We build single-axis robots and sell them through dealers to firms that make assembly cells. Dealers keep asking for a mid-priced, belt-driven linear axis that carries light tooling over a long level transfer.

1. Stroke 1050 mm, with a 10 kg payload. The axis is always mounted level. The payload's centre of mass may lie 300 mm to either side of the slider, at about the height of its mounting face.
2. Speed of at least 1.6 m/s, reached within 0.15 s at full payload. One full stroke every 2 s, without pause.
3. Return to a taught position within 0.05 mm.
4. Guide life of at least 10,000 km at that payload and offset.
5. Our controller supplies a 100 W servo motor at 200 V and reads a resolver. Its cables take a keyed 4-way power plug and a keyed 8-way signal plug.
6. No longer than 1600 mm. No wider than 110 mm along the travel, and 200 mm over the first 200 mm at the motor end, leads apart. Tool face no more than 90 mm above the base.
7. Mass up to 17 kg, so that two people can place it.
8. Users' bases have M5 fixings in two rows 56 mm apart, at 200 mm pitch. It must also be possible to bolt the axis from below without opening it.
9. Users' tool plates have a 20 mm spigot, four M5 screws on its centre lines (two 86 mm apart across the travel, two 76 mm apart along it), and two 4 mm pins 50 mm apart along it.
10. Dry, fenced indoor cells. Dropped screws and falling dirt must not reach the guide or belt from above.
11. If control is lost at full speed with 10 kg, the slider must stop within the axis and stay on its guide.
12. Dealers must be able to grease the guide and tension the belt with hand tools, the axis still on its base. There is 250 mm free beyond the far end.
13. 1,000 a year.

The designer's answer:

**What the move asks of the drive**

1. I allow 1.3 kg for the slider and 0.9 kg for the belt and the turning parts, as felt at the slider, so 12.2 kg is accelerated. Reaching 1.6 m/s in 0.15 s is 10.7 m/s², or 130 N. With an assumed 15 N of friction the drive must pull 145 N. Over a 2 s cycle (0.15 s at 145 N, 0.5 s at 15 N, 0.15 s at 115 N) the effective force is 51 N.
2. The side offset loads the guide. Roll is 98 N × 0.3 m = 29.4 N·m. Yaw while accelerating is 107 N × 0.3 m = 32 N·m.

**One wide rail under the slider**

3. Two narrow rails would take the roll easily, but they need two parallel seats over 1.2 m. One rail needs a single datum flank. I choose a bought rail 37 × 14.4 mm and 1230 mm long, with two blocks 60 mm apart.
4. Each block sees 55 N of weight, 795 N from roll (29.4 N·m over 37 mm), 535 N from yaw and about 46 N from pitch, or 1.43 kN. At a 12.5 kN rating, life is 50 km × (12.5/1.43)³ = 33,000 km. A shallower guide rated at 7.2 kN gives 6,400 km and fails. So does a 15 mm wide rail, even at 12.5 kN: roll alone becomes 1.96 kN and life drops to about 5,600 km. These sums leave out shock, but count the acceleration's load over the whole stroke, though it acts on only 0.24 m of 1.05 m. With that share and a load factor of 1.5 for this speed, the chosen guide lasts 25,000 km.

**Two belts between motor and slider**

5. The long belt is T5, 25 mm wide, with steel cords. It runs on 15-tooth pulleys, 75 mm a turn at 11.94 mm radius. The 100 W motor gives 0.32 N·m rated, 0.95 N·m peak and 4500 rpm.
   - Direct drive pulls 0.95/0.01194 = 80 N at peak, which is too little.
   - 4:1 runs at only 1406 mm/s.
   - 2:1 leaves 50 N rated after 6% losses, with no margin over the cycle's need.
   - 3:1 gives 1875 mm/s, 80 N rated and 238 N peak, or 75 and 224 N after losses.
6. The drive shaft lies across the travel, so the motor does too. A motor lying lengthwise would need a right-angle gear, whose backlash works against 0.05 mm. A 15 mm wide HTD 3M belt joins the parallel shafts from 20 to 60 teeth.
7. The long belt is set to 240 N. Its slack run then stays just taut at the motor's peak, and the tight run reaches 478 N, under the belt's 500 N. The belt loads each pulley's shaft with up to 2 × 240 + 238 = 718 N.
8. A smooth roller stands 0.3 mm off the belt's back on the drive pulley. The teeth are 1.2 mm deep, so the belt can't lift far enough there to jump a tooth, and it is never bent backward.
9. The drive shaft runs in a 6000 and a 6001 bearing, one each side of the pulley. The idle shaft runs in two 6000. A wave washer takes up each shaft's end play. The journals for the 6000s are ground 9 µm over size, as at 4 µm an inner ring could slip on its shaft.

**A slider that reaches round its cover**

10. A steel sealing strip would close the top completely, but it rubs and becomes a part for dealers to replace. I use a rigid extruded cover, 86 mm wide with its crown at 63 mm. The slider table runs beneath it, sends a wing out through an 8.5 mm slot on each side, and carries a top plate over the crown. Along the frame the cover lies over both guide and belt. The slots are unsealed, and if the frame's walls sloped inward, dirt or a small screw that lands on them beside the cover could roll in. So each wall has its ridge 41 mm from the middle, under the cover's edge at 43 mm, and falls 4 mm from there to its outer side.
11. The cover's screws are 1260 mm apart. Two acetal pads on the slider catch it after about 0.4 mm of sag.
12. The belt's upper run ends at the slider; the lower run passes through a channel in the table's underside, above the guide blocks. Each end lies between a toothed clamp and a 2 mm steel stay. An M4 bolt draws the clamps together, the stays sliding in slots, and the stay screws then hold.

**Stopping a runaway**

13. At 1875 mm/s the energy is ½ × 12.2 × 1.875² = 21 J. Urethane bumpers that take it within 10 mm push with at least 2 × 21 J / 10 mm = 4.2 kN. With the payload 300 mm to one side, its share of 3.4 kN makes 1.0 kN·m of yaw and puts 17 kN on each guide block, well over its rating. I choose two aluminium honeycomb bumpers at each end, 16 × 35 mm, renewed after a crash. They are bought slightly crushed, so that the force starts without a peak, and each then gives way at an even 650 N. With the motor still pulling, the pair stops the slider in 21 J / (1300 − 238) N = 20 mm. When the slider touches them the guide blocks have 26.25 mm of rail left. Homing can't crush them, as the motor pulls 238 N at most.
14. At the far end each bumper pushes on an idle block 28.5 mm above its foot. That loads the block's nearer M5 screw with about 0.7 kN.

**Making the pieces at 1,000 a year**

- Frame, top cover, base block, idle blocks, slider table, top plate, motor case and belt clamps: 6063-T6 extrusions, sawn and finished by milling or drilling. Constant sections carry the T-slots, screw ports and clamp teeth. The frame's rail seat and idle-block land are milled in one set-up.
- Adapter plate, drive housing and motor plate: milled 6061-T6. Both drive bearing seats and the roller's pin hole are cut in one set-up.
- Shafts: C45, turned, with journals and pulley seats ground.
- Retainer (6061-T6), back roller and its sleeve (free-cutting steel): turned.
- Stays and belt cover (DC01) and housing lid (5052): laser-cut; the belt cover is also folded.
- End cover and two caps: moulded ABS, painted. Both caps share one shape; the motor's has two of its four cable exits open.
- Cover pads: milled acetal.
- Bought: guide, motor, belts, pulleys, bearings, bumpers, roller pin, plugs and fasteners.

**Assembly**

1. Screw the rail to the frame, cap its 50 holes and run the blocks on.
2. Build the idle shaft into its two blocks, set them on their dowels and screw them from below.
3. Build shaft, roller and adapter plate into the drive housing, and bolt it to the frame. Add the base block.
4. Fit the table, then the belt joint, then the long belt. Tension it and tighten the stays.
5. Build motor, case and cap onto the motor plate, with grommets on the leads. Bolt the plate on loosely.
6. Fit the large pulley and short belt. Draw the plate out to 40 N a run and tighten.
7. Fit belt cover, housing cap, lid and pads. Slide on the top cover, then fit end cover and top plate. Last, put boots and plugs on the leads and tie them.

**Service.** Run the slider to 20 mm short of the motor end of its stroke, take off the end cover and four cover screws, and draw the cover back 235 mm. Both grease nipples can then be reached with a slim nozzle, as each stands 4.5 mm from the table's end. Belt tensioning also needs the top plate off; two dowels bring it back to place. For the short belt, the belt cover comes off and the motor plate is drawn out as in assembly. Crushed bumpers are unscrewed with pliers. At the motor end the cover is drawn back as for greasing; at the far end it must come right off, so where only 250 mm is free the axis first leaves its base.

**Check against the brief**

1. Stroke and payload: met, 1050 mm and 10 kg.
2. Speed and ramp: met by calculation, 1875 mm/s and 145 N needed against 177 N at the torque limit given below. Duty: 51 N against 75 N.
3. Repeatability: to be tested. The long pulleys have zero-backlash grooves.
4. Guide life: met by calculation, 25,000 km with the load factor, against 10,000 km. The rating must be confirmed when ordering.
5. Supply and plugs: met, 100 W, 200 V, resolver, 4-way and 8-way plugs. Motor temperature in the closed case is to be tested.
6. Size: met. Length is 1481 mm over screw heads, body width 100 mm, motor end 175 mm, tool face 81 mm.
7. Mass: met. It is specified at 15.4 kg, which is about what the pieces add up to, to be weighed.
8. Base fixings: missed in part. There are six M5 holes a row for bolts from above, with M5 threads midway between them for bolts from below. Bolts from above need the top cover slid right off, so where only 250 mm is free beyond the far end, the axis is bolted from below. Before release the cover needs a plugged access hole above each of the twelve, cut through its inturned lip as well, which would stop the bolt heads; the plugs have to be worked out to pass between the slider's pads and its top plate. The model doesn't have these holes.
9. Tool face: met, with the given pattern.
10. Falling dirt: missed in part, and the rest to be tested. The cover shields guide and belt from straight above, except at the four open 8.2 mm holes over its screws and the 0.5 mm gap at each end. Before release the holes need plugs and the gaps a seal; the model has neither yet. What drops past its edge lands at least 43 − 41 = 2 mm outside the ridge of the frame's wall, on a slope that leads it outward. The slots are unsealed, so dropping small screws and grit on the walls must show whether any still bounce in.
11. Runaway stop: to be tested. Crushing the bumpers by 20 mm leaves 6.25 mm of rail. Of the 1062 N that slow the moving mass, the payload's share is 1062 × 10/12.2 = 870 N. At 300 mm to one side that is 261 N·m of yaw, or 4.4 kN on each guide block. Roll adds 0.8 kN, and pitch 0.6 kN, as the payload sits 43 mm above the bumpers. The sum of 5.8 kN is under half the block's rating; a crash with the payload offset must confirm it.
12. Service: to be tested with the tools. It needs 235 mm beyond the far end, a slim grease nozzle, and an angled key that turns in short steps between the belt's runs.
13. Volume: the processes suit 1,000 a year. Price is not costed; that must be done before release, as dealers ask for a mid-priced axis.

**Trade-offs that I accept**

- The short belt's low tension spares the motor's bearings, but its slack run goes loose at 80 N × 9.55 mm = 0.76 N·m. The specified ramp needs about 0.6 N·m. I set the controller's torque limit at 0.75 N·m. That is only about 2% under the loosening point, and the tension is set by hand with a spring scale. Its spread must be measured before release, and the limit lowered or the tension raised to suit.
- The belt cover moves with the motor plate and ends 1 mm from the adapter plate, so the motor can stand at most 1 mm further in with the cover on.
- With no brake, the axis must stay level.

design.py (build123d, millimetres) builds the pieces and their assembly, and ends with product, the parts list, where each made piece names the folder of its shop programs. Its other words: bodies: what moves as one, the first standing still; joins: how the copies of a body hold; joints: a tree, each at 0 in the pose drawn; flexible: thin and springy; stops: copies that meet at the end of a range; couples: gears, screws, belts and cables; cables: drawn only; order: each copy with the way it comes from, and how far; show: about six seconds of the product at work; stands: false if it is held, hung or bolted down; mounted: what a wall, door or bench holds; in_place: wound, tied or threaded where it sits; carries: the load of its use; yearly: how many are made in a year; spec: the ratings, loads, sizes and flows of such a product; drives: what moves each axis; tools: tool points with their payload; tolerances: datums, sizes and fits that matter, by piece. Part 1 of 3:

FILE: design.py
"""Single-axis belt robot: 1050 mm stroke, 10 kg, 100 W servo motor lying crosswise, belt cover on the right.

x runs across, y along the travel from the motor end, z up from the base.
Sections are drawn at their heights over the base. Pieces of the drive are drawn with their z along the shafts.
"""

import math

from build123d import *


# Threads and screws
PITCH = {3: 0.5, 4: 0.7, 5: 0.8}
TAP_DRILL = {3: 2.5, 4: 3.3, 5: 4.2}
CLEAR = {3: 3.4, 4: 4.5, 5: 5.5}
CAP_HEAD = {3: (5.5, 3, 2.5), 4: (7, 4, 3), 5: (8.5, 5, 4)}  # ISO 4762: diameter, height, key
BUTTON_HEAD = {3: (5.7, 1.65, 2), 4: (7.6, 2.2, 2.5), 5: (9.5, 2.75, 3)}  # ISO 7380
SINK_D, SINK_DEPTH = 9.5, 5.4  # counterbore for M5
LEAD_IN, BORE_EDGE = 0.5, 0.3
EDGE_R = 0.5  # corners of extruded sections

# Fits; of each pair of dowels one enters a hole and the other a slot
FIT_PLAY, PRESS = 0.02, 0.02
DOWEL_D, DOWEL_L, DOWEL_DEPTH, DOWEL_SLOT = 4, 12, 7, 1  # ISO 2338
DOWEL_TIGHT, DOWEL_FREE, DOWEL_ROOM = DOWEL_D - PRESS, DOWEL_D + FIT_PLAY, DOWEL_L - DOWEL_DEPTH + 0.5
PILOT_DRILL = DOWEL_D - 0.2

# The axis
STROKE = 1050
OVERRUN = 5  # from each end of the stroke to its bumper
LENGTH = 1478
WIDTH = 100
TOOL_Z = 81
SLIDER_Y = 1200

# Frame
FRAME_Y, FRAME_L, FRAME_H = 174, 1301, 40
FRAME_END = FRAME_Y + FRAME_L
FRAME_LAND, FRAME_SHOULDER = 2, 36  # the walls end in a narrow land under the cover's edge, and slope outward from it
FRAME_INSIDE, FLOOR_Z = 78, 10
SEAT_Z, SEAT_PLAY = 8, 1  # the rail's groove, its left flank the datum
SIDE_LINE_Z, SIDE_LINE_W = 23.5, 1.6
T_SLOT_Z, T_SLOT_MOUTH = 13, 3.2
T_SLOT_LIP, T_SLOT_W, T_SLOT_DEEP = 1.6, 5.8, 4.4  # takes ISO 4032 M3 nuts
UPPER_PORT, PORT_SLIT, PORT_THREAD = (44, 33.5), 2, 11
LOWER_PORT, FRAME_DOWEL = (42, 6.5), (44.5, 23)  # drilled in the solid
BASE_HOLE_X, BASE_HOLE_PITCH, BASE_HOLE_COUNT = 28, 200, 6  # M5 bolts into the user's base, and between them M5 threads for bolts from below
LAND_Z, LAND_W, LAND_Y, LAND_R = 9.5, 76.8, 1432, 10.5  # milled with the rail's seat, for the idle blocks

# Guide: wide rail of size 21 in the deep section for large balls, with two flanged blocks, as cpc WRC21/15 FN
RAIL_W, RAIL_H, RAIL_L = 37, 14.4, 1230
RAIL_GROOVE = (4.5, 12.5, 2.5)  # lower edge, upper edge and depth of the ball tracks
RAIL_ROWS, RAIL_PITCH, RAIL_COUNT = 22, 50, 25
RAIL_SINK_D, RAIL_SINK, RAIL_CAP_T = 7.5, 5.3, 1.1
BLOCK_W, BLOCK_L, BLOCK_STEEL_L, BLOCK_H, BLOCK_GAP, BLOCK_FLANGE = 68, 57.5, 40.3, 21, 2.7, 6
BLOCK_HOLES, BLOCK_PITCH = (60, 29), 60
BLOCK_CAP_W, NIPPLE_AT = 53, (30, 25.5, 11)  # the elbow nipple stands beside the belt and beyond the table, and points up

# Top cover
COVER_W, COVER_FLAT, COVER_WALL = 86, 50, 2
COVER_TOP, COVER_SHOULDER, COVER_BOTTOM = 63, 60, 48.5
COVER_LIP_X = 30.5  # the return lip that forms the U groove
COVER_GAP = 0.5  # at each end, for the saw's tolerance
COVER_L = FRAME_L - 2 * COVER_GAP
COVER_LINE_W = 0.8
COVER_HOLE_X, COVER_HOLE_D, COVER_HOLES_Y = 34.5, 8.2, (207, 1467)

# Slider
TABLE_Z = SEAT_Z + BLOCK_H
TABLE_L, TABLE_W, TABLE_TOP = 102, 74, 47.5
LIP_Z, LIP_PLAY = 26, 0.4  # lips astride the guide blocks, the left one the datum
WING_Z, CHEEK_L, CHEEK_IN, CHEEK_OUT, CHEEK_TOP = 41, 84, 45.5, 49.5, 72
WING_R = 6.5
LEDGE_X, LEDGE_Z, LEDGE_CUT = 37.5, (63.2, 61.8), 60.8
CHANNEL_W, CHANNEL_Z, RIDGE_OUT = (29, 40), (36, 39), 28.5  # ways for both runs of the belt
CHEEK_HOLE_Y, CHEEK_HOLE_Z, CHEEK_HOLE_DEPTH = 23, 66, 6
TOP_L, TOP_BELLY_Z, TOP_PLAY = 90, 65, 0.3
TOP_SCREWS = (86, 64)
TOP_DOWEL_Y = 14  # blind dowels bring the top plate back to its place
PILOT_D, TOOL_HOLES, TOOL_PIN_D, TOOL_PIN_Y = 20, (43, 38), 4, 25  # for the user's tooling: H7 pilot, four M5 threads, two ISO 2338 dowels
TOOL_PIN_DEPTH = 8
PAD_L, PAD_TOP, PAD_LOW, PAD_IN, PAD_STEP, PAD_OUT, PAD_THREAD = 12, 58.7, 51, 19, 28.8, 37, 7.5
PAD_SINK_D, PAD_SINK = 6.2, 1.8  # the screw's head stays under the face that carries the cover

# Belt stays and clamps
STAY_Z, STAY_T, STAY_SIZE, STAY_CORNER = 55.5, 2, (57, 32), 2
STAY_MID, STAY_SLOTS, STAY_TAKE_UP, STAY_THREAD = 30, (48.4, 16), 5, 11.5
CLAMP_TEETH, CLAMP_W, CLAMP_H, CLAMP_SCREW_PITCH = 7, 39, 15, 31
CLAMP_LAND, CLAMP_WAY = 0.9, 26  # lands beside the belt meet the stay when the belt's back is squeezed by a tenth
TENSION_X, TENSION_Z, TENSION_THREAD = 6, -9, 17  # the bolt that draws the two clamps together

# Stops
# 10 kg at full speed bring 21 J; a pair of honeycomb bumpers takes that in 20 mm, with the guide blocks still on the rail and clear of the end blocks
BUMPER_D, BUMPER_L, BUMPER_STUD, BUMPER_X, BUMPER_Z = 16, 35, 6, 29.5, 38
BUMPER_PLATE, BUMPER_CELL, BUMPER_FOIL = 2, 3, 0.2  # the foil is drawn thicker than it is
CRASH_FORCE = 650  # newtons a bumper
SLIDER_HOME = 302
BASE_BLOCK_FACE = SLIDER_HOME - OVERRUN - TABLE_L / 2 - BUMPER_L
IDLE_BLOCK_FACE = SLIDER_HOME + STROKE + OVERRUN + TABLE_L / 2 + BUMPER_L
RAIL_Y = SLIDER_HOME + STROKE / 2

# End blocks: the base block backs onto the adapter plate, and two like idle blocks carry the idle shaft
END_BLOCK_W, END_BLOCK_SHOULDER, END_THREAD = 76.4, 29, 7.5
BASE_BLOCK_L, BASE_BLOCK_TOP, BASE_BLOCK_FLOOR, BASE_BLOCK_LEAD = BASE_BLOCK_FACE - FRAME_Y, 56, 20, 1.5
BASE_SCREW_X, BASE_SCREWS_Y, BASE_SCREW_Z = 22.5, (14, 28), 21
IDLE_BLOCK_L, IDLE_BLOCK_TOP = 31, 59
IDLE_DOWEL_X, IDLE_SCREW_X, IDLE_HOLE_Y, IDLE_THREAD = 23.5, 32, 10, 13.5

# Far end cover
END_COVER_T = LENGTH - FRAME_END
TONGUE_L, TONGUE_T, TONGUE_IN, TONGUE_PLAY = 18, 2.4, 0.3, 0.6
DRAFT = 1

# Adapter plate, drive housing and lid
ADAPTER_T, ADAPTER_H = 8, 78
ADAPTER_Y = FRAME_Y - ADAPTER_T
WINDOW, WINDOW_R = (30, 30), 4.5
HOUSING_W, HOUSING_Y, HOUSING_Z = 53, 85, (1.5, 78.5)
HOUSING_SIDE = HOUSING_W / 2
HOUSING_EDGE = 1.5
POCKET_W, POCKET_Y, POCKET_Z, POCKET_R = 32, 96, 24, 8.5
HOUSING_SCREW_X, HOUSING_SCREWS_Z, HOUSING_THREAD = 21.25, (22, 58), 11
HOUSING_DOWEL_Z = 40
LID_Y, LID_T, LID_R, LID_SINK_D = 83.5, 2, 1.5, 6
LID_SCREW_X, LID_SCREWS_Y, LID_THREAD = 19, (100.5, 161.5), 7

# Shafts as (y, z); both runs of the long belt are level
BELT_Z = 43
MOTOR_AT, DRIVE_AT, IDLE_AT = (40, 40), (127.87, BELT_Z), (IDLE_BLOCK_FACE + IDLE_BLOCK_L / 2, BELT_Z)

# Long belt: T5, 25 wide, on flanged 15-tooth pulleys, 75 mm a turn
LONG_PITCH, LONG_W, LONG_LAND, LONG_BACK = 5, 25, 0.42, 0.58
LONG_TOOTH = [(1.325, 0), (0.89, 1.2)]  # half a tooth: along the belt, depth below the land
LONG_GROOVE = (2.65, 1.7, 1.25, 0.4, 0.6)  # mouth, floor, depth, floor radius and tip radius of the T5 groove without backlash
CLAMP_GROOVE = (3, 1.8, 1.4)  # mouth, floor and depth in the T5 clamp bar
DRIVE_TEETH = 15
PRETENSION, PEAK_FORCE = 240, 238  # newtons; the slack run stays taut at the motor's peak, and the tight run under the belt's 500
DRIVE_R = DRIVE_TEETH * LONG_PITCH / math.tau
DRIVE_OD, DRIVE_FACE, DRIVE_FLANGE_D, DRIVE_BORE, DRIVE_HUB_D, DRIVE_W = 23, 26.5, 27, 12, 17, 31
FLANGE_T, FLANGE_FLARE = 1, 0.35

# Reduction: HTD 3M belt of 100 teeth, 15 wide, 20 to 60 teeth
SHORT_PITCH, SHORT_W, SHORT_LAND, SHORT_BACK, SHORT_TEETH = 3, 15, 0.38, 0.8, 100
SHORT_TOOTH = [(1.1, 0), (0.88, 0.55), (0.65, 0.95), (0.35, 1.15)]
SHORT_GROOVE = (2, 1.84, 1.28, 0.88, 0.25)  # the round HTD 3M groove
SHORT_REACH, SHORT_TENSION = 19, 40  # from the motor's flange, and newtons a run: 78 N and 1.5 N m stand on the motor's shaft
SHORT_X = HOUSING_SIDE + SHORT_REACH
SMALL_TEETH, LARGE_TEETH = 20, 60
SMALL_R, LARGE_R = SMALL_TEETH * SHORT_PITCH / math.tau, LARGE_TEETH * SHORT_PITCH / math.tau
SMALL_OD, LARGE_OD = 18.3, 56.5
SMALL_FACE, SMALL_HUB_D, SMALL_HUB_L, SMALL_FLANGE_D, SMALL_RECESS_D = 17, 18, 6, 23, 11
SMALL_SCREW_Z = -SMALL_FACE / 2 - FLANGE_T - SMALL_HUB_L / 2
END_WASHER = (9, 0.8)  # captive on an ISO 10644 screw in the end of the motor's shaft: the motor pulley's stop
LARGE_FACE, LARGE_HUB_D, LARGE_HUB_L = 20, 25, 10

# Bearings: shielded, with C3 clearance; inner rings that turn sit on m5 journals in the 6000 and on a k5 journal in the 6001
BEARING_6000, BEARING_6001, BEARING_6801, BEARING_698 = (10, 26, 8), (12, 28, 8), (12, 21, 5), (8, 19, 6)
RING, BALL = 0.32, 0.6  # a ring's thickness and a ball's diameter, as shares of the bearing's section
RACE_PLAY, SHIELD_SINK, RING_EDGE = 0.04, 0.3, 0.2
SMALL_JOURNAL_D, LARGE_JOURNAL_D = BEARING_6000[0] + 0.009, BEARING_6001[0] + 0.005
WAVE_D, WAVE_BORE, WAVE_T, WAVE_H = 25.6, 21, 0.3, 1.4

# Drive and idle shafts: the left bearing holds the pulley against a collar, and a wave washer takes up the end play
PULLEY_SEAT_D, PULLEY_STEP_X = DRIVE_BORE + PRESS, 0.3 - DRIVE_W / 2
LEFT_BEARING_X = -DRIVE_W / 2 - BEARING_6000[2]
SEAT_FLOOR_X = LEFT_BEARING_X - WAVE_H
SEAT_RELIEF_D, SEAT_RELIEF = 21, 1
DRIVE_COLLAR_D, DRIVE_COLLAR_X, IDLE_COLLAR_D, IDLE_COLLAR_X = 16, 17, 14, -SEAT_FLOOR_X - BEARING_6000[2]
SHAFT_NECK_D, SHAFT_END_D = 11.8, 10
CENTRE_D, CENTRE_ANGLE = 3, 60
LARGE_X = SHORT_X - LARGE_FACE / 2
CLIP_X = LARGE_X + LARGE_FACE + LARGE_HUB_L
CLIP_T, CLIP_GROOVE_D, CLIP_GROOVE_W = 1, 9.6, 1.1  # DIN 471 for a 10 shaft
SHAFT_END = CLIP_X + 3
KEY_3, KEY_4 = (3, 16, 1.8, 1.4), (4, 20, 2.5, 1.8)  # DIN 6885 A: width, length, depth in the shaft, depth in the hub; servo motors have the 3 key on an 8 shaft
LARGE_KEY_X = 55.5
RETAINER_D, RETAINER_T, RETAINER_BORE, RETAINER_RECESS_D, RETAINER_PCD, RETAINER_THREAD = 46, 3, 13, 23.5, 37, 6
SPIGOT_D, RETAINER_SPIGOT = BEARING_6001[1] - 4 * FIT_PLAY, HOUSING_SIDE - DRIVE_COLLAR_X - BEARING_6001[2]

# Back idler: it stands just off the belt's back on the drive pulley, so that no tooth can jump and the belt is never bent backward
IDLER_D, IDLER_W, IDLER_WAIST, IDLER_GAP, IDLER_ANGLE = 26, 24, 19, 0.3, 130
IDLER_REACH = DRIVE_R + LONG_BACK + IDLER_GAP + IDLER_D / 2
IDLER_AT = DRIVE_AT[0] + IDLER_REACH * math.cos(math.radians(IDLER_ANGLE)), DRIVE_AT[1] + IDLER_REACH * math.sin(math.radians(IDLER_ANGLE))
IDLER_SEAT_D = BEARING_6801[1] - 0.017  # the middle of N6, as the outer rings turn
SLEEVE_L, SLEEVE_BORE, SLEEVE_D = POCKET_W - 0.4, 8.1, BEARING_6801[0] - FIT_PLAY
SLEEVE_COLLAR_D, SLEEVE_COLLAR_L = 14, IDLER_W - 2 * BEARING_6801[2] - 0.1
PIN_HOLE, PIN_D, PIN_L, PIN_HEAD, PIN_POINT, PIN_SCREW_X = 8, 7.96, 50, (14, 3), 2, -21  # ISO 2341 A, h11

# Motor plate
PLATE_T, PLATE_L, PLATE_H, PLATE_Y, PLATE_TAKE_UP = 8, 161, 75, 2, 4
PLATE_FACE = HOUSING_SIDE + PLATE_T
PLATE_BOLTS_Y, PLATE_BOLTS_Z, PLATE_BOLT_THREAD = (91, 153), (8.5, 71.5), 12.5
PLATE_GUIDE_D = RETAINER_D + 0.3
PLATE_SINK_D, PLATE_SINK = 8, 4.4  # the motor's screws lie under the belt
POSTS_AT, POST_L, POST_STUD, POST_THREAD, POST_AF = [(14, 40), (57, 69), (157, 20)], 52, 6, 8, 7

# Servo motor: 40 flange, 30 pilot, 46 bolt circle, 8 x 25 shaft with key and tapped end
MOTOR_W, MOTOR_CORNER, MOTOR_PILOT_D, MOTOR_PILOT_L, MOTOR_PCD, MOTOR_THREAD = 40, 5, 30, 2.5, 46, 10
MOTOR_SHAFT_D, MOTOR_SHAFT_L, MOTOR_KEY_Z, MOTOR_END_THREAD = 8, 25, 11.5, 9
PILOT_BORE, SMALL_BORE = MOTOR_PILOT_D + 2 * FIT_PLAY, MOTOR_SHAFT_D + FIT_PLAY
MOTOR_JOINTS = (-11, -65, -76, -104)  # ends of front shield, stator, rear shield and resolver cover
STACK, STATOR_BORE, ROTOR_D, MOTOR_ROOM_D = (-21, -55), 20, 19.2, 35
SLOT_COUNT, SLOT_R, SLOT_SIZE, END_TURN_L = 9, 13.5, (5, 4.5), 7
MOTOR_BEARINGS = (-9, -72)
RESOLVER, RESOLVER_BORE, RESOLVER_ROTOR_D = (-76, -86), 18, 17.4

# Motor case and caps
CASE_W, CASE_R, CASE_L, CASE_WALL = 77, 4, 90, 2
CASE_END = HOUSING_SIDE - CASE_L
CASE_LINE, CASE_LINE_W, CASE_HOLE = 24.5, 1, 9.5
CASE_PORTS, CASE_BOSS_D, CASE_PORT_SLIT, CASE_THREAD, CASE_PAD = 64, 8.5, 1.7, 11.5, (8, 4)
EARTH_WASHER = (8, 4.3, 0.5)  # DIN 6798 A, for the user's earth lug
CAP_H, CAP_DOME_R, CAP_EDGE_R, CAP_WALL = 22, 290, 2, 2
CAP_WELL_D, CAP_WELL_FLOOR, CAP_BOSS_D, CAP_BOSS_R = 7.4, 2.5, 10.4, 1.5
KNOCKOUT_PITCH, KNOCKOUT_W, KNOCKOUT_Z, KNOCKOUT_LINE, KNOCKOUT_DEPTH = 18, 11, 6.5, 0.8, 0.6
HOUSING_CAP_AT = (127, 40)

# Belt cover
GUARD_X, GUARD_L, GUARD_H, GUARD_T, GUARD_R, GUARD_SEAM = 27, 165, 79, 1.2, 1.2, 0.2
GUARD_FACE = PLATE_FACE + POST_L + GUARD_T
GUARD_DEEP = GUARD_FACE - GUARD_X

# Leads
LEAD_D, LEAD_X = 6, CASE_END - KNOCKOUT_Z
GROMMET_HOLE, GROMMET_BORE, GROMMET_PANEL, GROMMET_D, GROMMET_LIP = 10, 7, 1.5, 14, 2
GROMMET_SEAT = GROMMET_D + 1  # where the cap's wall is thinned to the grommet's groove
BOOT_NECK_D, BOOT_MOUTH_L, BOOT_T, BOOT_WALL, BOOT_R, PIN_PITCH = 10, 16, 16, 1.5, 4, 5
POWER_BOOT, RESOLVER_BOOT = (28, 18, 38), (37, 26, 50)  # width, and the lengths at which neck and flare end
TIE_W, TIE_T, TIE_BITE, TIE_HEAD = 2.5, 1, 0.3, (5, 4.7, 3.6)
TIES_AT = [(-136, 125, 32), (-202, 128.5, 19.5)]
RESOLVER_PLUG_AT, RESOLVER_PLUG_WAY = (-221, 147, 14.5), (0.25, 0.96, -0.1)
POWER_PLUG_AT, POWER_PLUG_WAY = (-220, 129, POWER_BOOT[0] / 2), (-0.43, 0.9, 0)

UP = (Align.CENTER, Align.CENTER, Align.MIN)
DOWN = (Align.CENTER, Align.CENTER, Align.MAX)
SIDES = (-1, 1)


# Planes and patterns
def right(x, y, z):
    return Plane((x, y, z), x_dir=(0, 1, 0), z_dir=(1, 0, 0))


def left(x, y, z):
    return Plane((x, y, z), x_dir=(0, 1, 0), z_dir=(-1, 0, 0))


def near(x, y, z):
    return Plane((x, y, z), x_dir=(1, 0, 0), z_dir=(0, -1, 0))


def far(x, y, z):
    return Plane((x, y, z), x_dir=(1, 0, 0), z_dir=(0, 1, 0))


def under(x, y, z, x_dir=(1, 0, 0)):
    return Plane((x, y, z), x_dir=x_dir, z_dir=(0, 0, -1))


def corners(across, along):
    return [(i * across / 2, j * along / 2) for i in SIDES for j in SIDES]


def row(middle, pitch, count):
    return [middle + (k - (count - 1) / 2) * pitch for k in range(count)]


def ring_of(pcd, angles, centre=(0, 0)):
    return [(centre[0] + pcd / 2 * math.cos(math.radians(a)), centre[1] + pcd / 2 * math.sin(math.radians(a))) for a in angles]


def both_halves(half):
    return half + [(-x, z) for x, z in reversed(half)]


def about_motor(y, z):
    return y - MOTOR_AT[0], z - MOTOR_AT[1]


RAIL_SCREWS = [(s * RAIL_ROWS / 2, y) for y in row(RAIL_Y, RAIL_PITCH, RAIL_COUNT) for s in SIDES]
BASE_HOLES, BASE_THREADS = ([(s * BASE_HOLE_X, y) for y in row(RAIL_Y, BASE_HOLE_PITCH, count) for s in SIDES] for count in (BASE_HOLE_COUNT, BASE_HOLE_COUNT - 1))
BASE_SCREWS = [(s * BASE_SCREW_X, BASE_BLOCK_FACE - y) for y in BASE_SCREWS_Y for s in SIDES]
IDLE_SCREWS, IDLE_DOWELS = ([(x, IDLE_AT[0] + y) for x, y in corners(2 * across, 2 * IDLE_HOLE_Y)] for across in (IDLE_SCREW_X, IDLE_DOWEL_X))
UPPER_PORTS, LOWER_PORTS, FRAME_DOWELS = ([(s * x, z) for s in SIDES] for x, z in (UPPER_PORT, LOWER_PORT, FRAME_DOWEL))
TOP_DOWELS = [(s * TOP_SCREWS[0] / 2, TOP_DOWEL_Y) for s in SIDES]
COVER_SCREWS = [(s * COVER_HOLE_X, y) for y in COVER_HOLES_Y for s in SIDES]
BLOCK_SCREWS = [(x, s * BLOCK_PITCH / 2 + y) for s in SIDES for x, y in corners(*BLOCK_HOLES)]
STAY_SCREWS = [(x, s * STAY_MID + y) for s in SIDES for x, y in corners(*STAY_SLOTS)]
CLAMP_SCREWS = [(s * CLAMP_SCREW_PITCH / 2, 0) for s in SIDES]
PAD_SCREWS = [(s * STAY_SLOTS[0] / 2, 0) for s in SIDES]
HOUSING_SCREWS = [(s * HOUSING_SCREW_X, z) for z in HOUSING_SCREWS_Z for s in SIDES]
HOUSING_DOWELS = [(s * HOUSING_SCREW_X, HOUSING_DOWEL_Z) for s in SIDES]
LID_SCREWS = [(s * LID_SCREW_X, y) for y in LID_SCREWS_Y for s in SIDES]
PLATE_BOLTS = [(y, z) for y in PLATE_BOLTS_Y for z in PLATE_BOLTS_Z]
RETAINER_ANGLES = (60, 180, 300)
MOTOR_SCREWS = ring_of(MOTOR_PCD, (45, 135, 225, 315))
CAP_SCREWS = [(-CASE_PORTS / 2, CASE_PORTS / 2), (CASE_PORTS / 2, -CASE_PORTS / 2)]
HOUSING_CAP_SCREWS = [(HOUSING_CAP_AT[0] + u, HOUSING_CAP_AT[1] + v) for u, v in CAP_SCREWS]


# Holes, sunk from the current locations along their -z
def bore(d, depth):
    Cylinder(d / 2, depth, align=DOWN, mode=Mode.SUBTRACT)


def tapped(m, depth):
    bore(m, depth)
    bore(TAP_DRILL[m], depth + 3 * PITCH[m])


def counterbored(depth, sink=SINK_DEPTH):
    bore(CLEAR[5], depth)
    bore(SINK_D, sink)


def lead_in(d):
    Cone(d / 2 - LEAD_IN, d / 2 + LEAD_IN, 2 * LEAD_IN, align=DOWN, mode=Mode.SUBTRACT)


def seat(d, depth):
    bore(d, depth)
    lead_in(d)


def dowel_hole(d, depth):
    seat(d, depth)
    bore(PILOT_DRILL, depth + 1)


def dowel_slot(face, depth):
    """Drawn out along the x of the plane that it is sunk from."""
    with BuildSketch(face) as slot:
        SlotCenterToCenter(DOWEL_SLOT, DOWEL_FREE)
    extrude(slot.sketch, amount=-depth, mode=Mode.SUBTRACT)
    with BuildSketch(face) as mouth:
        SlotCenterToCenter(DOWEL_SLOT, DOWEL_FREE + 2 * LEAD_IN)
    extrude(mouth.sketch, amount=-2 * LEAD_IN, taper=45, mode=Mode.SUBTRACT)


def key_floor(key, d, z):
    """The floor of a keyway at +x, in a shaft along z."""
    return right(d / 2 - key[2], 0, z)


def shaft_keyway(key, d, z):
    with BuildSketch(key_floor(key, d, z)) as keyway:
        SlotOverall(key[1], key[0], rotation=90)
    extrude(keyway.sketch, amount=key[0], mode=Mode.SUBTRACT)


def hub_keyway(key, d, length):
    Box(d / 2 + key[3], key[0], length, align=(Align.MIN, Align.CENTER, Align.CENTER), mode=Mode.SUBTRACT)


def turned(profile, mode=Mode.ADD):
    """Revolves (radius, z) corners about z."""
    with BuildSketch(Plane.XZ) as section:
        Polygon(*profile, align=None)
    revolve(section.sketch, Axis.Z, mode=mode)


def rounded(sketch, radius):
    fillet(sketch.vertices(), radius)


# Belts
class BeltWay:
    """The pitch line, clockwise round wheels (y, z, pitch radius)."""

    def __init__(self, wheels):
        pairs = list(zip(wheels, wheels[1:] + wheels[:1]))
        headings = [math.atan2(b[1] - a[1], b[0] - a[0]) + math.asin((b[2] - a[2]) / math.dist(a[:2], b[:2])) for a, b in pairs]
        self.spans, self.length = [], 0
        for (a, b), heading, onward in zip(pairs, headings, headings[1:] + headings[:1]):
            run = math.sqrt(math.dist(a[:2], b[:2]) ** 2 - (b[2] - a[2]) ** 2)
            wrap = b[2] * ((heading - onward) % math.tau)
            self.spans.append((self.length + run, wrap, heading, b))
            self.length += run + wrap

    def at(self, s, out):
        s %= self.length
        entry, _, heading, (y, z, r) = next(span for span in self.spans if s <= span[0] + span[1] + 1e-9)
        short = min(s - entry, 0)
        heading -= max(s - entry, 0) / r
        return y - (r + out) * math.sin(heading) + short * math.cos(heading), z + (r + out) * math.cos(heading) + short * math.sin(heading)

    def groove_angle(self, span, tooth):
        """Where the tooth that lies so far along the belt sits on the wheel that ends this span."""
        entry, _, heading, wheel = self.spans[span]
        return 90 + math.degrees(heading - (tooth - entry) / wheel[2])

    def toothed_side(self, teeth, land, half):
        flanks = [(-u, depth) for u, depth in half] + half[::-1]
        return [self.at(s + u, -land - depth) for s in teeth for u, depth in flanks]


LONG_WAY = BeltWay([(*DRIVE_AT, DRIVE_R), (*IDLE_AT, DRIVE_R)])
SHORT_WAY = BeltWay([(*MOTOR_AT, SMALL_R), (*DRIVE_AT, LARGE_R)])
CLAMP_L = CLAMP_TEETH * LONG_PITCH
LONG_TEETH = round((LONG_WAY.length - 2 * STAY_MID + CLAMP_L) / LONG_PITCH)
STAY_SET = (LONG_WAY.length - LONG_TEETH * LONG_PITCH + CLAMP_L) / 2  # where the tight belt leaves each stay
LONG_START = SLIDER_Y - DRIVE_AT[0] + STAY_SET - CLAMP_L / 2
# How the pulleys are turned, so that their grooves take the belts' teeth
IDLE_TURN, DRIVE_TURN = (LONG_WAY.groove_angle(span, LONG_START + LONG_PITCH / 2) % (360 / DRIVE_TEETH) + 72 for span in (0, 1))
SHORT_START = math.radians((SHORT_WAY.groove_angle(0, 0) - DRIVE_TURN) % (360 / LARGE_TEETH)) * LARGE_R
ROTOR_TURN = SHORT_WAY.groove_angle(1, SHORT_START) % (360 / SMALL_TEETH)


def make_long_belt():
    end = LONG_START + LONG_TEETH * LONG_PITCH
    teeth = [LONG_START + (k + 0.5) * LONG_PITCH for k in range(LONG_TEETH)]
    inside = [LONG_WAY.at(LONG_START, -LONG_LAND), *LONG_WAY.toothed_side(teeth, LONG_LAND, LONG_TOOTH), LONG_WAY.at(end, -LONG_LAND)]
    with BuildPart() as belt:
        with BuildSketch():
            with BuildLine():
                last = LONG_WAY.at(LONG_START, LONG_BACK)
                Polyline(last, *inside, LONG_WAY.at(end, LONG_BACK))
                for entry, wrap, _, _ in LONG_WAY.spans:
                    arc = [LONG_WAY.at(entry + wrap * part, LONG_BACK) for part in (0, 0.5, 1)]
                    Line(last, arc[0])
                    ThreePointArc(*arc)
                    last = arc[2]
                Line(last, LONG_WAY.at(end, LONG_BACK))
            make_face()
        extrude(amount=LONG_W / 2, both=True)
    return belt.part


def make_reduction_belt():
    teeth = [SHORT_START + k * SHORT_WAY.length / SHORT_TEETH for k in range(SHORT_TEETH)]
    arcs = [[SHORT_WAY.at(entry + wrap * part, SHORT_BACK) for part in (0, 0.5, 1)] for entry, wrap, _, _ in SHORT_WAY.spans]
    with BuildPart() as belt:
        with BuildSketch():
            with BuildLine():
                for arc, other in zip(arcs, arcs[::-1]):
                    ThreePointArc(*arc)
                    Line(arc[2], other[0])
            make_face()
            Polygon(*SHORT_WAY.toothed_side(teeth, SHORT_LAND, SHORT_TOOTH)[::-1], align=None, mode=Mode.SUBTRACT)
        extrude(amount=SHORT_W / 2, both=True)
    return belt.part


# Body
def frame_section(stock=0):
    side, inside, line = WIDTH / 2, FRAME_INSIDE / 2, SIDE_LINE_W / 2
    mouth, room = T_SLOT_MOUTH / 2, T_SLOT_W / 2
    t_slot = [(side, -mouth), (side - T_SLOT_LIP, -mouth), (side - T_SLOT_LIP, -room), (side - T_SLOT_DEEP, -room)]
    t_slot = [(x, T_SLOT_Z + z) for x, z in t_slot + [(x, -z) for x, z in reversed(t_slot)]]
    with BuildSketch() as section:
        Polygon(*both_halves([(side, 0), *t_slot, (side, SIDE_LINE_Z - line), (side - line, SIDE_LINE_Z), (side, SIDE_LINE_Z + line),
                              (side, FRAME_SHOULDER), (inside + FRAME_LAND, FRAME_H), (inside, FRAME_H), (inside, FLOOR_Z)]), align=None)
        fillet([v for v in section.vertices() if abs(v.Y - SIDE_LINE_Z) > SIDE_LINE_W and abs(v.Y - T_SLOT_Z) > mouth + 0.1], EDGE_R)
        with Locations((stock - RAIL_W / 2, SEAT_Z + stock)):
            Rectangle(RAIL_W + SEAT_PLAY - 2 * stock, FLOOR_Z, align=Align.MIN, mode=Mode.SUBTRACT)
        with Locations(*UPPER_PORTS):
            Circle(TAP_DRILL[5] / 2, mode=Mode.SUBTRACT)
        with Locations((0, UPPER_PORT[1])):
            Rectangle(2 * UPPER_PORT[0], PORT_SLIT, mode=Mode.SUBTRACT)
    return section.sketch


def make_frame():
    with BuildPart() as frame:
        extrude(Plane.XZ * frame_section(), amount=-FRAME_L)
        with BuildSketch(Plane.XY.offset(LAND_Z)):
            with Locations((0, LAND_Y - FRAME_Y)):
                RectangleRounded(LAND_W, FRAME_END - LAND_Y + 2 * LAND_R, LAND_R, align=(Align.CENTER, Align.MIN))
        extrude(amount=FLOOR_Z, mode=Mode.SUBTRACT)
        with Locations(*[(x, y - FRAME_Y, SEAT_Z) for x, y in RAIL_SCREWS]):
            bore(4, SEAT_Z)
        with Locations(*[(x, y - FRAME_Y, FLOOR_Z) for x, y in BASE_SCREWS + BASE_THREADS]):
            bore(5, FLOOR_Z)
        with Locations(*[(x, y - FRAME_Y, FLOOR_Z) for x, y in BASE_HOLES]):
            counterbored(FLOOR_Z)
        with Locations(*[under(x, y - FRAME_Y, 0) for x, y in IDLE_SCREWS]):
            counterbored(LAND_Z)
        with Locations(*[(x, y - FRAME_Y, LAND_Z) for x, y in IDLE_DOWELS]):
            seat(DOWEL_TIGHT, DOWEL_DEPTH)
            bore(PILOT_DRILL, LAND_Z)
        with Locations(*[near(x, 0, z) for x, z in UPPER_PORTS], *[far(x, FRAME_L, z) for x, z in UPPER_PORTS]):
            bore(5, PORT_THREAD)
        with Locations(*[near(x, 0, z) for x, z in LOWER_PORTS]):
            tapped(5, PORT_THREAD)
        with Locations(*[near(x, 0, z) for x, z in FRAME_DOWELS]):
            seat(DOWEL_TIGHT, DOWEL_DEPTH)
    return frame.part


def cover_section():
    side, flat, line = COVER_W / 2, COVER_FLAT / 2, COVER_LINE_W / 2
    slope = (COVER_TOP - COVER_SHOULDER) / (side - flat)
    outside = [(flat - line, COVER_TOP), (flat, COVER_TOP - line), (flat + line, COVER_TOP - slope * line), (side, COVER_SHOULDER), (side, COVER_BOTTOM), (COVER_LIP_X, COVER_BOTTOM)]
    inside = [(COVER_LIP_X, COVER_BOTTOM + COVER_WALL), (side - COVER_WALL, COVER_BOTTOM + COVER_WALL),
              (side - COVER_WALL, COVER_SHOULDER - COVER_WALL * (1 - slope)), (flat, COVER_TOP - COVER_WALL)]
    with BuildSketch() as section:
        Polygon(*both_halves(outside + inside)[::-1], align=None)
        fillet([v for v in section.vertices() if abs(v.X) > flat + 1], EDGE_R)
    return section.sketch


def make_top_cover():
    with BuildPart() as cover:
        extrude(Plane.XZ * cover_section(), amount=-COVER_L)
        with Locations(*[(x, y - FRAME_Y - COVER_GAP, COVER_TOP) for x, y in COVER_SCREWS]):
            bore(COVER_HOLE_D, COVER_TOP - COVER_BOTTOM - 2 * COVER_WALL)
            bore(CLEAR[4], COVER_TOP - COVER_BOTTOM)
    return cover.part


def block_shoulder(top):
    """(x, z) from an end block's side, under the cover's lip and up the ear."""
    return [(END_BLOCK_W / 2, COVER_BOTTOM), (END_BLOCK_SHOULDER, COVER_BOTTOM), (END_BLOCK_SHOULDER, top)]


def base_block_section():
    with BuildSketch() as section:
        Polygon(*both_halves([(END_BLOCK_W / 2, FLOOR_Z), *block_shoulder(BASE_BLOCK_TOP), (POCKET_W / 2, BASE_BLOCK_TOP), (POCKET_W / 2, BASE_BLOCK_FLOOR)]), align=None)
        rounded(section, EDGE_R)
    return section.sketch


def make_base_block():
    """y runs from the face that carries the bumpers."""
    with BuildPart() as block:
        with BuildSketch(Plane.XZ) as outline:  # shoulders and ears lead the cover on
            Polygon(*both_halves([(WIDTH / 2, 0), (WIDTH / 2, COVER_BOTTOM), *block_shoulder(BASE_BLOCK_TOP)[1:]]), align=None)
            fillet([v for v in outline.vertices() if abs(v.X) < WIDTH / 2 and v.Y < BASE_BLOCK_TOP], EDGE_R)
        extrude(amount=-BASE_BLOCK_L)
        chamfer(block.edges().group_by(Axis.Y)[0], BASE_BLOCK_LEAD)
        extrude(Plane.XZ * base_block_section(), amount=-BASE_BLOCK_L, mode=Mode.INTERSECT)
        with Locations(*[(x, BASE_BLOCK_FACE - y, BASE_BLOCK_TOP) for x, y in BASE_SCREWS]):
            counterbored(BASE_BLOCK_TOP - FLOOR_Z, BASE_BLOCK_TOP - BASE_SCREW_Z)
        with Locations(*[(s * COVER_HOLE_X, BASE_BLOCK_FACE - COVER_HOLES_Y[0], COVER_BOTTOM) for s in SIDES], *[near(s * BUMPER_X, 0, BUMPER_Z) for s in SIDES]):
            tapped(4, END_THREAD)
    return block.part


def idle_block_section(stock=0):
    inside = DRIVE_W / 2
    with BuildSketch() as section:
        Polygon((inside, LAND_Z - stock), (END_BLOCK_W / 2, LAND_Z - stock), *block_shoulder(IDLE_BLOCK_TOP), (inside, IDLE_BLOCK_TOP), align=None)
        fillet([v for v in section.vertices() if v.Y > LAND_Z], EDGE_R)
    return section.sketch


def make_idle_block():
    """The right one, y from the idle shaft; it is tapped at both ends, so that turned half round it is the left one."""
    inside = DRIVE_W / 2
    with BuildPart() as block:
        extrude(Plane.XZ * idle_block_section(), amount=IDLE_BLOCK_L / 2, both=True)
        with Locations(left(inside, 0, BELT_Z)):
            seat(BEARING_6000[1], -SEAT_FLOOR_X - inside)
            bore(SEAT_RELIEF_D, SEAT_RELIEF - SEAT_FLOOR_X - inside)
        with Locations(*[under(IDLE_SCREW_X, s * IDLE_HOLE_Y, LAND_Z) for s in SIDES]):
            tapped(5, IDLE_THREAD)
        with Locations(under(IDLE_DOWEL_X, -IDLE_HOLE_Y, LAND_Z)):
            dowel_hole(DOWEL_FREE, DOWEL_ROOM)
        dowel_slot(under(IDLE_DOWEL_X, IDLE_HOLE_Y, LAND_Z, x_dir=(0, 1, 0)), DOWEL_ROOM)
        with Locations(*[(COVER_HOLE_X, s * (COVER_HOLES_Y[1] - IDLE_AT[0]), COVER_BOTTOM) for s in SIDES],
                       near(BUMPER_X, -IDLE_BLOCK_L / 2, BUMPER_Z), far(BUMPER_X, IDLE_BLOCK_L / 2, BUMPER_Z)):
            tapped(4, END_THREAD)
    return block.part


def make_end_cover():
    side, skirt = WIDTH / 2, COVER_W / 2
    with BuildPart() as cover:
        with BuildSketch(Plane.XZ) as outline:
            Polygon(*both_halves([(side, 0), (side, FRAME_SHOULDER), (skirt, FRAME_H), (skirt, COVER_SHOULDER), (COVER_FLAT / 2, COVER_TOP)]), align=None)
            fillet([v for v in outline.vertices() if abs(v.X) > skirt + 1 or abs(v.Y - COVER_SHOULDER) < 0.1], 1)
            with Locations(*UPPER_PORTS):
                Circle(CLEAR[5] / 2, mode=Mode.SUBTRACT)
        extrude(amount=-END_COVER_T)
        with BuildSketch(Plane.XZ):  # tongues that close the ends of the slider's slots
            with Locations(*[(s * (skirt - TONGUE_T / 2 - TONGUE_IN), (FRAME_H + COVER_BOTTOM) / 2) for s in SIDES]):
                Rectangle(TONGUE_T, COVER_BOTTOM - FRAME_H - 2 * TONGUE_PLAY)
        extrude(amount=TONGUE_L, taper=DRAFT)
    return cover.part


# Slider
def table_section(stock=0):
    lower, upper, base = CHANNEL_W[0] / 2, CHANNEL_W[1] / 2, TABLE_W / 2
    above = [(base, LIP_Z), (base, WING_Z), (CHEEK_OUT, WING_Z), (CHEEK_OUT, CHEEK_TOP + stock), (LEDGE_X - stock, CHEEK_TOP + stock), (LEDGE_X - stock, LEDGE_Z[0]), (CHEEK_IN, LEDGE_Z[1]),
             (CHEEK_IN, TABLE_TOP), (RIDGE_OUT, TABLE_TOP), (RIDGE_OUT, STAY_Z + stock), (upper, STAY_Z + stock), (upper, CHANNEL_Z[1])]
    datum, free = ([(lower, CHANNEL_Z[0]), (lower, TABLE_Z - stock), (flank - stock, TABLE_Z - stock), (flank - stock, LIP_Z + LEAD_IN + stock), (flank + LEAD_IN, LIP_Z), *above]
                   for flank in (BLOCK_W / 2, BLOCK_W / 2 + LIP_PLAY))
    with BuildSketch() as section:
        Polygon(*free, *[(-x, z) for x, z in reversed(datum)], align=None)
        fillet([v for v in section.vertices() if round(v.Y, 1) in (*CHANNEL_Z, WING_Z, TABLE_TOP, LEDGE_Z[1])], EDGE_R)
    return section.sketch


def make_slider_table():
    with BuildPart() as table:
        extrude(Plane.XZ * table_section(), amount=TABLE_L / 2, both=True)
        with BuildSketch() as plan:  # wings and cheeks are shorter than the part that sits on the blocks
            Rectangle(TABLE_W, TABLE_L + 4 * WING_R)
            Rectangle(WIDTH + 2 * WING_R, CHEEK_L)
            fillet([v for v in plan.vertices() if abs(v.X) < WIDTH / 2 and abs(v.Y) < TABLE_L / 2], WING_R)
        extrude(amount=TOOL_Z, mode=Mode.INTERSECT)
        with Locations(*[(0, s * (CHEEK_L + TABLE_L) / 2, LEDGE_CUT) for s in SIDES]):
            Box(WIDTH, TABLE_L, TOOL_Z, align=UP, mode=Mode.SUBTRACT)
        with Locations(*[(x, y, STAY_Z) for x, y in BLOCK_SCREWS]):
            counterbored(STAY_Z - TABLE_Z, STAY_Z - TABLE_TOP + SINK_DEPTH)
        with Locations(*[(x, y, STAY_Z) for x, y in STAY_SCREWS]):
            tapped(4, STAY_THREAD)
        with Locations(*[(x, y, STAY_Z) for x, y in PAD_SCREWS]):
            tapped(3, PAD_THREAD)
        with Locations(*[(x, y, CHEEK_TOP) for x, y in corners(*TOP_SCREWS)]):
            bore(5, CHEEK_TOP - LEDGE_Z[1])
        with Locations(*[(x, y, CHEEK_TOP) for x, y in TOP_DOWELS]):
            dowel_hole(DOWEL_TIGHT, DOWEL_DEPTH)
        with Locations(*[face(s * CHEEK_OUT, y, CHEEK_HOLE_Z) for s, face in zip(SIDES, (left, right)) for y in (-CHEEK_HOLE_Y, CHEEK_HOLE_Y)]):
            tapped(3, CHEEK_HOLE_DEPTH)
    return table.part


def top_plate_section(stock=0):
    belly = LEDGE_X - TOP_PLAY + stock
    with BuildSketch() as section:
        Polygon(*both_halves([(COVER_FLAT / 2, TOP_BELLY_Z), (belly, LEDGE_Z[0]), (belly, CHEEK_TOP - stock), (WIDTH / 2, CHEEK_TOP - stock), (WIDTH / 2, TOOL_Z + stock)]), align=None)
    return section.sketch


def make_slider_top():
    with BuildPart() as top:
        extrude(Plane.XZ * top_plate_section(), amount=TOP_L / 2, both=True)
        chamfer(top.faces().sort_by(Axis.Z)[-1].edges(), LEAD_IN)
        with Locations((0, 0, TOOL_Z)):
            seat(PILOT_D, TOOL_Z - TOP_BELLY_Z)
            with Locations(*corners(*TOP_SCREWS)):
                counterbored(TOOL_Z - CHEEK_TOP)
            with Locations(*[(s * TOOL_HOLES[0], 0) for s in SIDES], *[(0, s * TOOL_HOLES[1]) for s in SIDES]):
                bore(5, TOOL_Z - TOP_BELLY_Z)
            with Locations(*[(0, s * TOOL_PIN_Y) for s in SIDES]):
                bore(TOOL_PIN_D, TOOL_PIN_DEPTH)
                bore(PILOT_DRILL, TOOL_PIN_DEPTH + 1)
        with Locations(under(*TOP_DOWELS[0], CHEEK_TOP)):
            dowel_hole(DOWEL_FREE, DOWEL_ROOM)
        dowel_slot(under(*TOP_DOWELS[1], CHEEK_TOP), DOWEL_ROOM)
    return top.part


def stay_outline():
    with BuildSketch() as outline:
        RectangleRounded(*STAY_SIZE, STAY_CORNER)
        with GridLocations(*STAY_SLOTS, 2, 2):
            SlotCenterToCenter(STAY_TAKE_UP, CLEAR[4], rotation=90, mode=Mode.SUBTRACT)
        with Locations(*CLAMP_SCREWS):
            Circle(CLEAR[4] / 2, mode=Mode.SUBTRACT)
    return outline.sketch


def make_belt_stay():
    with BuildPart() as stay:
        extrude(stay_outline(), amount=STAY_T)
    return stay.part


def clamp_section():
    mouth, floor, depth = CLAMP_GROOVE
    with BuildSketch() as section:
        Rectangle(CLAMP_L, CLAMP_H, align=(Align.CENTER, Align.MAX))
        with GridLocations(LONG_PITCH, 1, CLAMP_TEETH, 1):
            Polygon(*both_halves([(floor / 2, -CLAMP_LAND - depth), (mouth / 2, -CLAMP_LAND), (mouth / 2, 0)]), align=None, mode=Mode.SUBTRACT)
    return section.sketch


def make_belt_clamp():
    with BuildPart() as clamp:
        extrude(Plane.YZ * clamp_section(), amount=CLAMP_W / 2, both=True)
        Box(CLAMP_WAY, CLAMP_L, CLAMP_LAND, align=DOWN, mode=Mode.SUBTRACT)
        with Locations(*CLAMP_SCREWS):
            bore(4, CLAMP_H)
        with Locations(near(-TENSION_X, -CLAMP_L / 2, TENSION_Z)):
            bore(CLEAR[4], CLAMP_L)
        with Locations(near(TENSION_X, -CLAMP_L / 2, TENSION_Z)):
            tapped(4, TENSION_THREAD)
    return clamp.part


def make_cover_pad():
    with BuildPart() as pad:
        with BuildSketch(Plane.XZ):
            Polygon((PAD_IN, STAY_Z), (PAD_STEP, STAY_Z), (PAD_STEP, PAD_LOW), (PAD_OUT, PAD_LOW), (PAD_OUT, PAD_TOP), (PAD_IN, PAD_TOP), align=None)
        extrude(amount=PAD_L / 2, both=True)
        chamfer(pad.faces().sort_by(Axis.Z)[-1].edges(), LEAD_IN)
        with Locations((*PAD_SCREWS[1], PAD_TOP)):
            bore(CLEAR[3], PAD_TOP - STAY_Z)
            bore(PAD_SINK_D, PAD_SINK)
    return pad.part


# Drive end
def make_adapter_plate():
    with BuildPart() as plate:
        with BuildSketch(Plane.XZ):
            Rectangle(WIDTH, ADAPTER_H, align=(Align.CENTER, Align.MIN))
            with Locations((0, BELT_Z)):
                RectangleRounded(*WINDOW, WINDOW_R, mode=Mode.SUBTRACT)
        extrude(amount=-ADAPTER_T)
        with Locations(*[near(x, 0, z) for x, z in UPPER_PORTS + LOWER_PORTS], *[far(x, ADAPTER_T, z) for x, z in HOUSING_SCREWS]):
            counterbored(ADAPTER_T)
        for face, y, (hole, slot) in ((near, 0, HOUSING_DOWELS), (near, 0, FRAME_DOWELS), (far, ADAPTER_T, FRAME_DOWELS)):
            with Locations(face(hole[0], y, hole[1])):
                seat(DOWEL_FREE, ADAPTER_T)
            dowel_slot(face(slot[0], y, slot[1]), ADAPTER_T)
    return plate.part


def make_drive_housing():
    """y is measured as in the product, so that the shafts' places hold."""
    low, top = HOUSING_Z
    with BuildPart() as housing:
        with Locations((0, HOUSING_Y, low)):
            Box(HOUSING_W, ADAPTER_Y - HOUSING_Y, top - low, align=(Align.CENTER, Align.MIN, Align.MIN))
        fillet(housing.edges().filter_by(Axis.X).group_by(Axis.Y)[0].sort_by(Axis.Z)[-1], HOUSING_EDGE)
        with BuildSketch(Plane.XY.offset(POCKET_Z)):
            with Locations((0, POCKET_Y)):
                RectangleRounded(POCKET_W, FRAME_Y + POCKET_R - POCKET_Y, POCKET_R, align=(Align.CENTER, Align.MIN))
        extrude(amount=top - POCKET_Z, mode=Mode.SUBTRACT)
        chamfer([edge for edge in housing.edges().group_by(Axis.Z)[-1] if abs(edge.center().X) <= POCKET_W / 2 and edge.center().Y >= POCKET_Y], LEAD_IN)
        with Locations(right(HOUSING_SIDE, *DRIVE_AT)):  # the shaft goes in from the right, with its pulley and both bearings
            seat(BEARING_6001[1], HOUSING_SIDE)
            bore(SEAT_RELIEF_D, HOUSING_W)
            with Locations(*ring_of(RETAINER_PCD, RETAINER_ANGLES)):
                tapped(3, RETAINER_THREAD)
        with Locations(right(-POCKET_W / 2, *DRIVE_AT)):
            seat(BEARING_6000[1], -SEAT_FLOOR_X - POCKET_W / 2)
        with Locations(left(-HOUSING_SIDE, *IDLER_AT)):
            seat(PIN_HOLE, HOUSING_W)
        with Locations(*[right(HOUSING_SIDE, y, z) for y, z in PLATE_BOLTS]):
            tapped(5, PLATE_BOLT_THREAD)
        with Locations(*[left(-HOUSING_SIDE, y, z) for y, z in HOUSING_CAP_SCREWS]):
            tapped(4, HOUSING_THREAD)
        with Locations(*[far(x, ADAPTER_Y, z) for x, z in HOUSING_SCREWS]):
            tapped(5, HOUSING_THREAD)
        with Locations(*[far(x, ADAPTER_Y, z) for x, z in HOUSING_DOWELS]):
            dowel_hole(DOWEL_TIGHT, DOWEL_DEPTH)
        with Locations(*[(x, y, top) for x, y in LID_SCREWS]):
            tapped(3, LID_THREAD)
        with Locations((PIN_SCREW_X, IDLER_AT[0], top)):
            bore(4, top - IDLER_AT[1])
    return housing.part

def lid_outline():
    with BuildSketch() as outline:
        RectangleRounded(HOUSING_W, FRAME_Y - LID_Y, LID_R, align=(Align.CENTER, Align.MIN))
        with Locations(*[(x, y - LID_Y) for x, y in LID_SCREWS]):
            Circle(CLEAR[3] / 2, mode=Mode.SUBTRACT)
    return outline.sketch


def make_housing_lid():
    with BuildPart() as lid:
        extrude(lid_outline(), amount=LID_T)
        with Locations(*[(x, y - LID_Y, LID_T) for x, y in LID_SCREWS]):
            CounterSinkHole(CLEAR[3] / 2, LID_SINK_D / 2, counter_sink_angle=90)
    return lid.part


def pulley_end(collar_d, stock):
    """(radius, z) of both shafts from the left end to the collar; stock lies on journals and seat until they are ground."""
    journal, fit_r, step = SMALL_JOURNAL_D / 2 + stock, PULLEY_SEAT_D / 2 + stock, PULLEY_STEP_X
    return [(journal - LEAD_IN, LEFT_BEARING_X), (journal, LEFT_BEARING_X + LEAD_IN), (journal, step), (fit_r - LEAD_IN, step), (fit_r, step + LEAD_IN),
            (fit_r, DRIVE_W / 2), (collar_d / 2, DRIVE_W / 2)]


def drive_shaft_profile(stock=0):
    journal, neck, end = LARGE_JOURNAL_D / 2 + stock, SHAFT_NECK_D / 2, (SHAFT_END_D - FIT_PLAY) / 2
    past = DRIVE_COLLAR_X + BEARING_6001[2]
    return [*pulley_end(DRIVE_COLLAR_D, stock), (DRIVE_COLLAR_D / 2, DRIVE_COLLAR_X), (journal, DRIVE_COLLAR_X), (journal, past), (neck, past + LEAD_IN), (neck, LARGE_X),
            (end, LARGE_X), (end, SHAFT_END - LEAD_IN), (end - LEAD_IN, SHAFT_END)]


def idle_shaft_profile(stock=0):
    journal, end = SMALL_JOURNAL_D / 2 + stock, IDLE_COLLAR_X + BEARING_6000[2]
    return [*pulley_end(IDLE_COLLAR_D, stock), (IDLE_COLLAR_D / 2, IDLE_COLLAR_X), (journal, IDLE_COLLAR_X), (journal, end - LEAD_IN), (journal - LEAD_IN, end)]


def between_centres(profile):
    start, end, centre = profile[0][1], profile[-1][1], CENTRE_D / 2 / math.tan(math.radians(CENTRE_ANGLE / 2))
    turned([(0, start + centre), (CENTRE_D / 2, start), *profile, (CENTRE_D / 2, end), (0, end - centre)])


def make_drive_shaft():
    with BuildPart() as shaft:
        between_centres(drive_shaft_profile())
        with Locations((0, 0, CLIP_X)):
            Cylinder(SHAFT_END_D, CLIP_GROOVE_W, align=UP, mode=Mode.SUBTRACT)
            Cylinder(CLIP_GROOVE_D / 2, CLIP_GROOVE_W, align=UP)
        shaft_keyway(KEY_4, DRIVE_BORE, 0)
        shaft_keyway(KEY_3, SHAFT_END_D, LARGE_KEY_X)
    return shaft.part


def make_idle_shaft():
    with BuildPart() as shaft:
        between_centres(idle_shaft_profile())
    return shaft.part


def make_bearing_retainer():
    rim, spigot, recess = RETAINER_D / 2, SPIGOT_D / 2, RETAINER_RECESS_D / 2
    with BuildPart() as retainer:
        turned([(RETAINER_BORE / 2, 0), (recess, 0), (recess, -RETAINER_SPIGOT), (spigot - LEAD_IN, -RETAINER_SPIGOT), (spigot, LEAD_IN - RETAINER_SPIGOT),
                (spigot, 0), (rim, 0), (rim, RETAINER_T - LEAD_IN), (rim - LEAD_IN, RETAINER_T), (RETAINER_BORE / 2, RETAINER_T)])
        with Locations(*[(u, v, RETAINER_T) for u, v in ring_of(RETAINER_PCD, RETAINER_ANGLES)]):
            bore(CLEAR[3], RETAINER_T)
    return retainer.part


def both_ends(half):
    return half + [(r, -z) for r, z in reversed(half)]


def idler_seat():
    """(radius, z) from the roller's end to the waist between its bearings."""
    r, end, floor = IDLER_SEAT_D / 2, IDLER_W / 2, IDLER_W / 2 - BEARING_6801[2]
    return [(r + BORE_EDGE, end), (r, end - BORE_EDGE), (r, floor), (IDLER_WAIST / 2, floor)]


def make_back_idler():
    r, end = IDLER_D / 2, IDLER_W / 2
    with BuildPart() as roller:
        turned(both_ends([(r, end - LEAD_IN), (r - LEAD_IN, end), *idler_seat()]))
    return roller.part


def sleeve_journal():
    """(radius, z) from the sleeve's end to its collar, which the bearings shut in."""
    r, end, collar = SLEEVE_D / 2, SLEEVE_L / 2, SLEEVE_COLLAR_L / 2
    return [(r - LEAD_IN, end), (r, end - LEAD_IN), (r, collar), (SLEEVE_COLLAR_D / 2, collar)]


def make_idler_sleeve():
    r, end = SLEEVE_BORE / 2, SLEEVE_L / 2
    with BuildPart() as sleeve:
        turned(both_ends([(r, end - LEAD_IN), (r + LEAD_IN, end), *sleeve_journal()]))
    return sleeve.part


def ring(outside, inside, height):
    with BuildPart() as part:
        with BuildSketch():
            Circle(outside / 2)
            Circle(inside / 2, mode=Mode.SUBTRACT)
        extrude(amount=height)
    return part.part


def make_motor_plate():
    """Drawn about the motor's axis; z = 0 lies on the housing."""
    with BuildPart() as plate:
        with BuildSketch():
            with Locations((PLATE_Y - MOTOR_AT[0], 0)):
                RectangleRounded(PLATE_L, PLATE_H, CASE_R, align=(Align.MIN, Align.CENTER))
            with Locations(about_motor(*DRIVE_AT)):  # slides on the bearing retainer
                SlotCenterToCenter(PLATE_TAKE_UP, PLATE_GUIDE_D, mode=Mode.SUBTRACT)
            with Locations(*[about_motor(*at) for at in PLATE_BOLTS]):
                SlotCenterToCenter(PLATE_TAKE_UP, CLEAR[5], mode=Mode.SUBTRACT)
            with Locations(*MOTOR_SCREWS, *corners(CASE_PORTS, CASE_PORTS)):
                Circle(CLEAR[4] / 2, mode=Mode.SUBTRACT)
            with Locations(*[about_motor(*at) for at in POSTS_AT]):
                Circle(4 / 2, mode=Mode.SUBTRACT)
        extrude(amount=PLATE_T)
        with Locations(under(0, 0, 0)):
            seat(PILOT_BORE, PLATE_T)
        with Locations(*[(u, v, PLATE_T) for u, v in MOTOR_SCREWS]):
            bore(PLATE_SINK_D, PLATE_SINK)
    return plate.part


def case_section():
    side, line, port = CASE_W / 2, CASE_LINE_W / 2, CASE_PORTS / 2
    with BuildSketch() as room:
        Rectangle(CASE_W - 2 * CASE_WALL, CASE_W - 2 * CASE_WALL)
        with GridLocations(2 * side, 2 * side, 2, 2):
            RectangleRounded(2 * (side - port) + CASE_BOSS_D, 2 * (side - port) + CASE_BOSS_D, CASE_BOSS_D / 2, mode=Mode.SUBTRACT)
        with PolarLocations(side, 4):
            RectangleRounded(2 * CASE_PAD[1], CASE_PAD[0], 1, mode=Mode.SUBTRACT)
        with GridLocations(CASE_PORTS, CASE_PORTS, 2, 2):
            Circle(TAP_DRILL[4] / 2)
        for turn in (45, -45):
            Rectangle(CASE_PORTS * math.sqrt(2), CASE_PORT_SLIT, rotation=turn)
    with BuildSketch() as section:
        RectangleRounded(CASE_W, CASE_W, CASE_R)
        with PolarLocations(side, 4):
            with Locations((0, -CASE_LINE), (0, CASE_LINE)):
                Polygon((0, line), (-line, 0), (0, -line), align=None, mode=Mode.SUBTRACT)
        add(room.sketch, mode=Mode.SUBTRACT)
    return section.sketch


def make_motor_case():
    """z = 0 is the end under the cap; +x faces the drive housing and +y is up."""
    with BuildPart() as case:
        extrude(case_section(), amount=CASE_L)
        with Locations(*[(u, v, CASE_L) for u, v in corners(CASE_PORTS, CASE_PORTS)], *[(u, v, CASE_THREAD) for u, v in CAP_SCREWS]):
            bore(4, CASE_THREAD)
        with Locations(right(CASE_W / 2, 0, CASE_HOLE), far(0, CASE_W / 2, CASE_HOLE)):  # earth points
            bore(4, CASE_PAD[1])
            lead_in(4)
    return case.part


def domed(outline, wall, edge):
    with BuildPart() as body:
        extrude(outline, amount=CAP_H + 1, taper=DRAFT)
        with Locations(Location((0, 0, CAP_H - CAP_DOME_R), (90, 0, 90))):
            Sphere(CAP_DOME_R - wall, mode=Mode.INTERSECT)
        fillet(body.faces().filter_by(GeomType.SPHERE).edges(), edge)
    return body.part
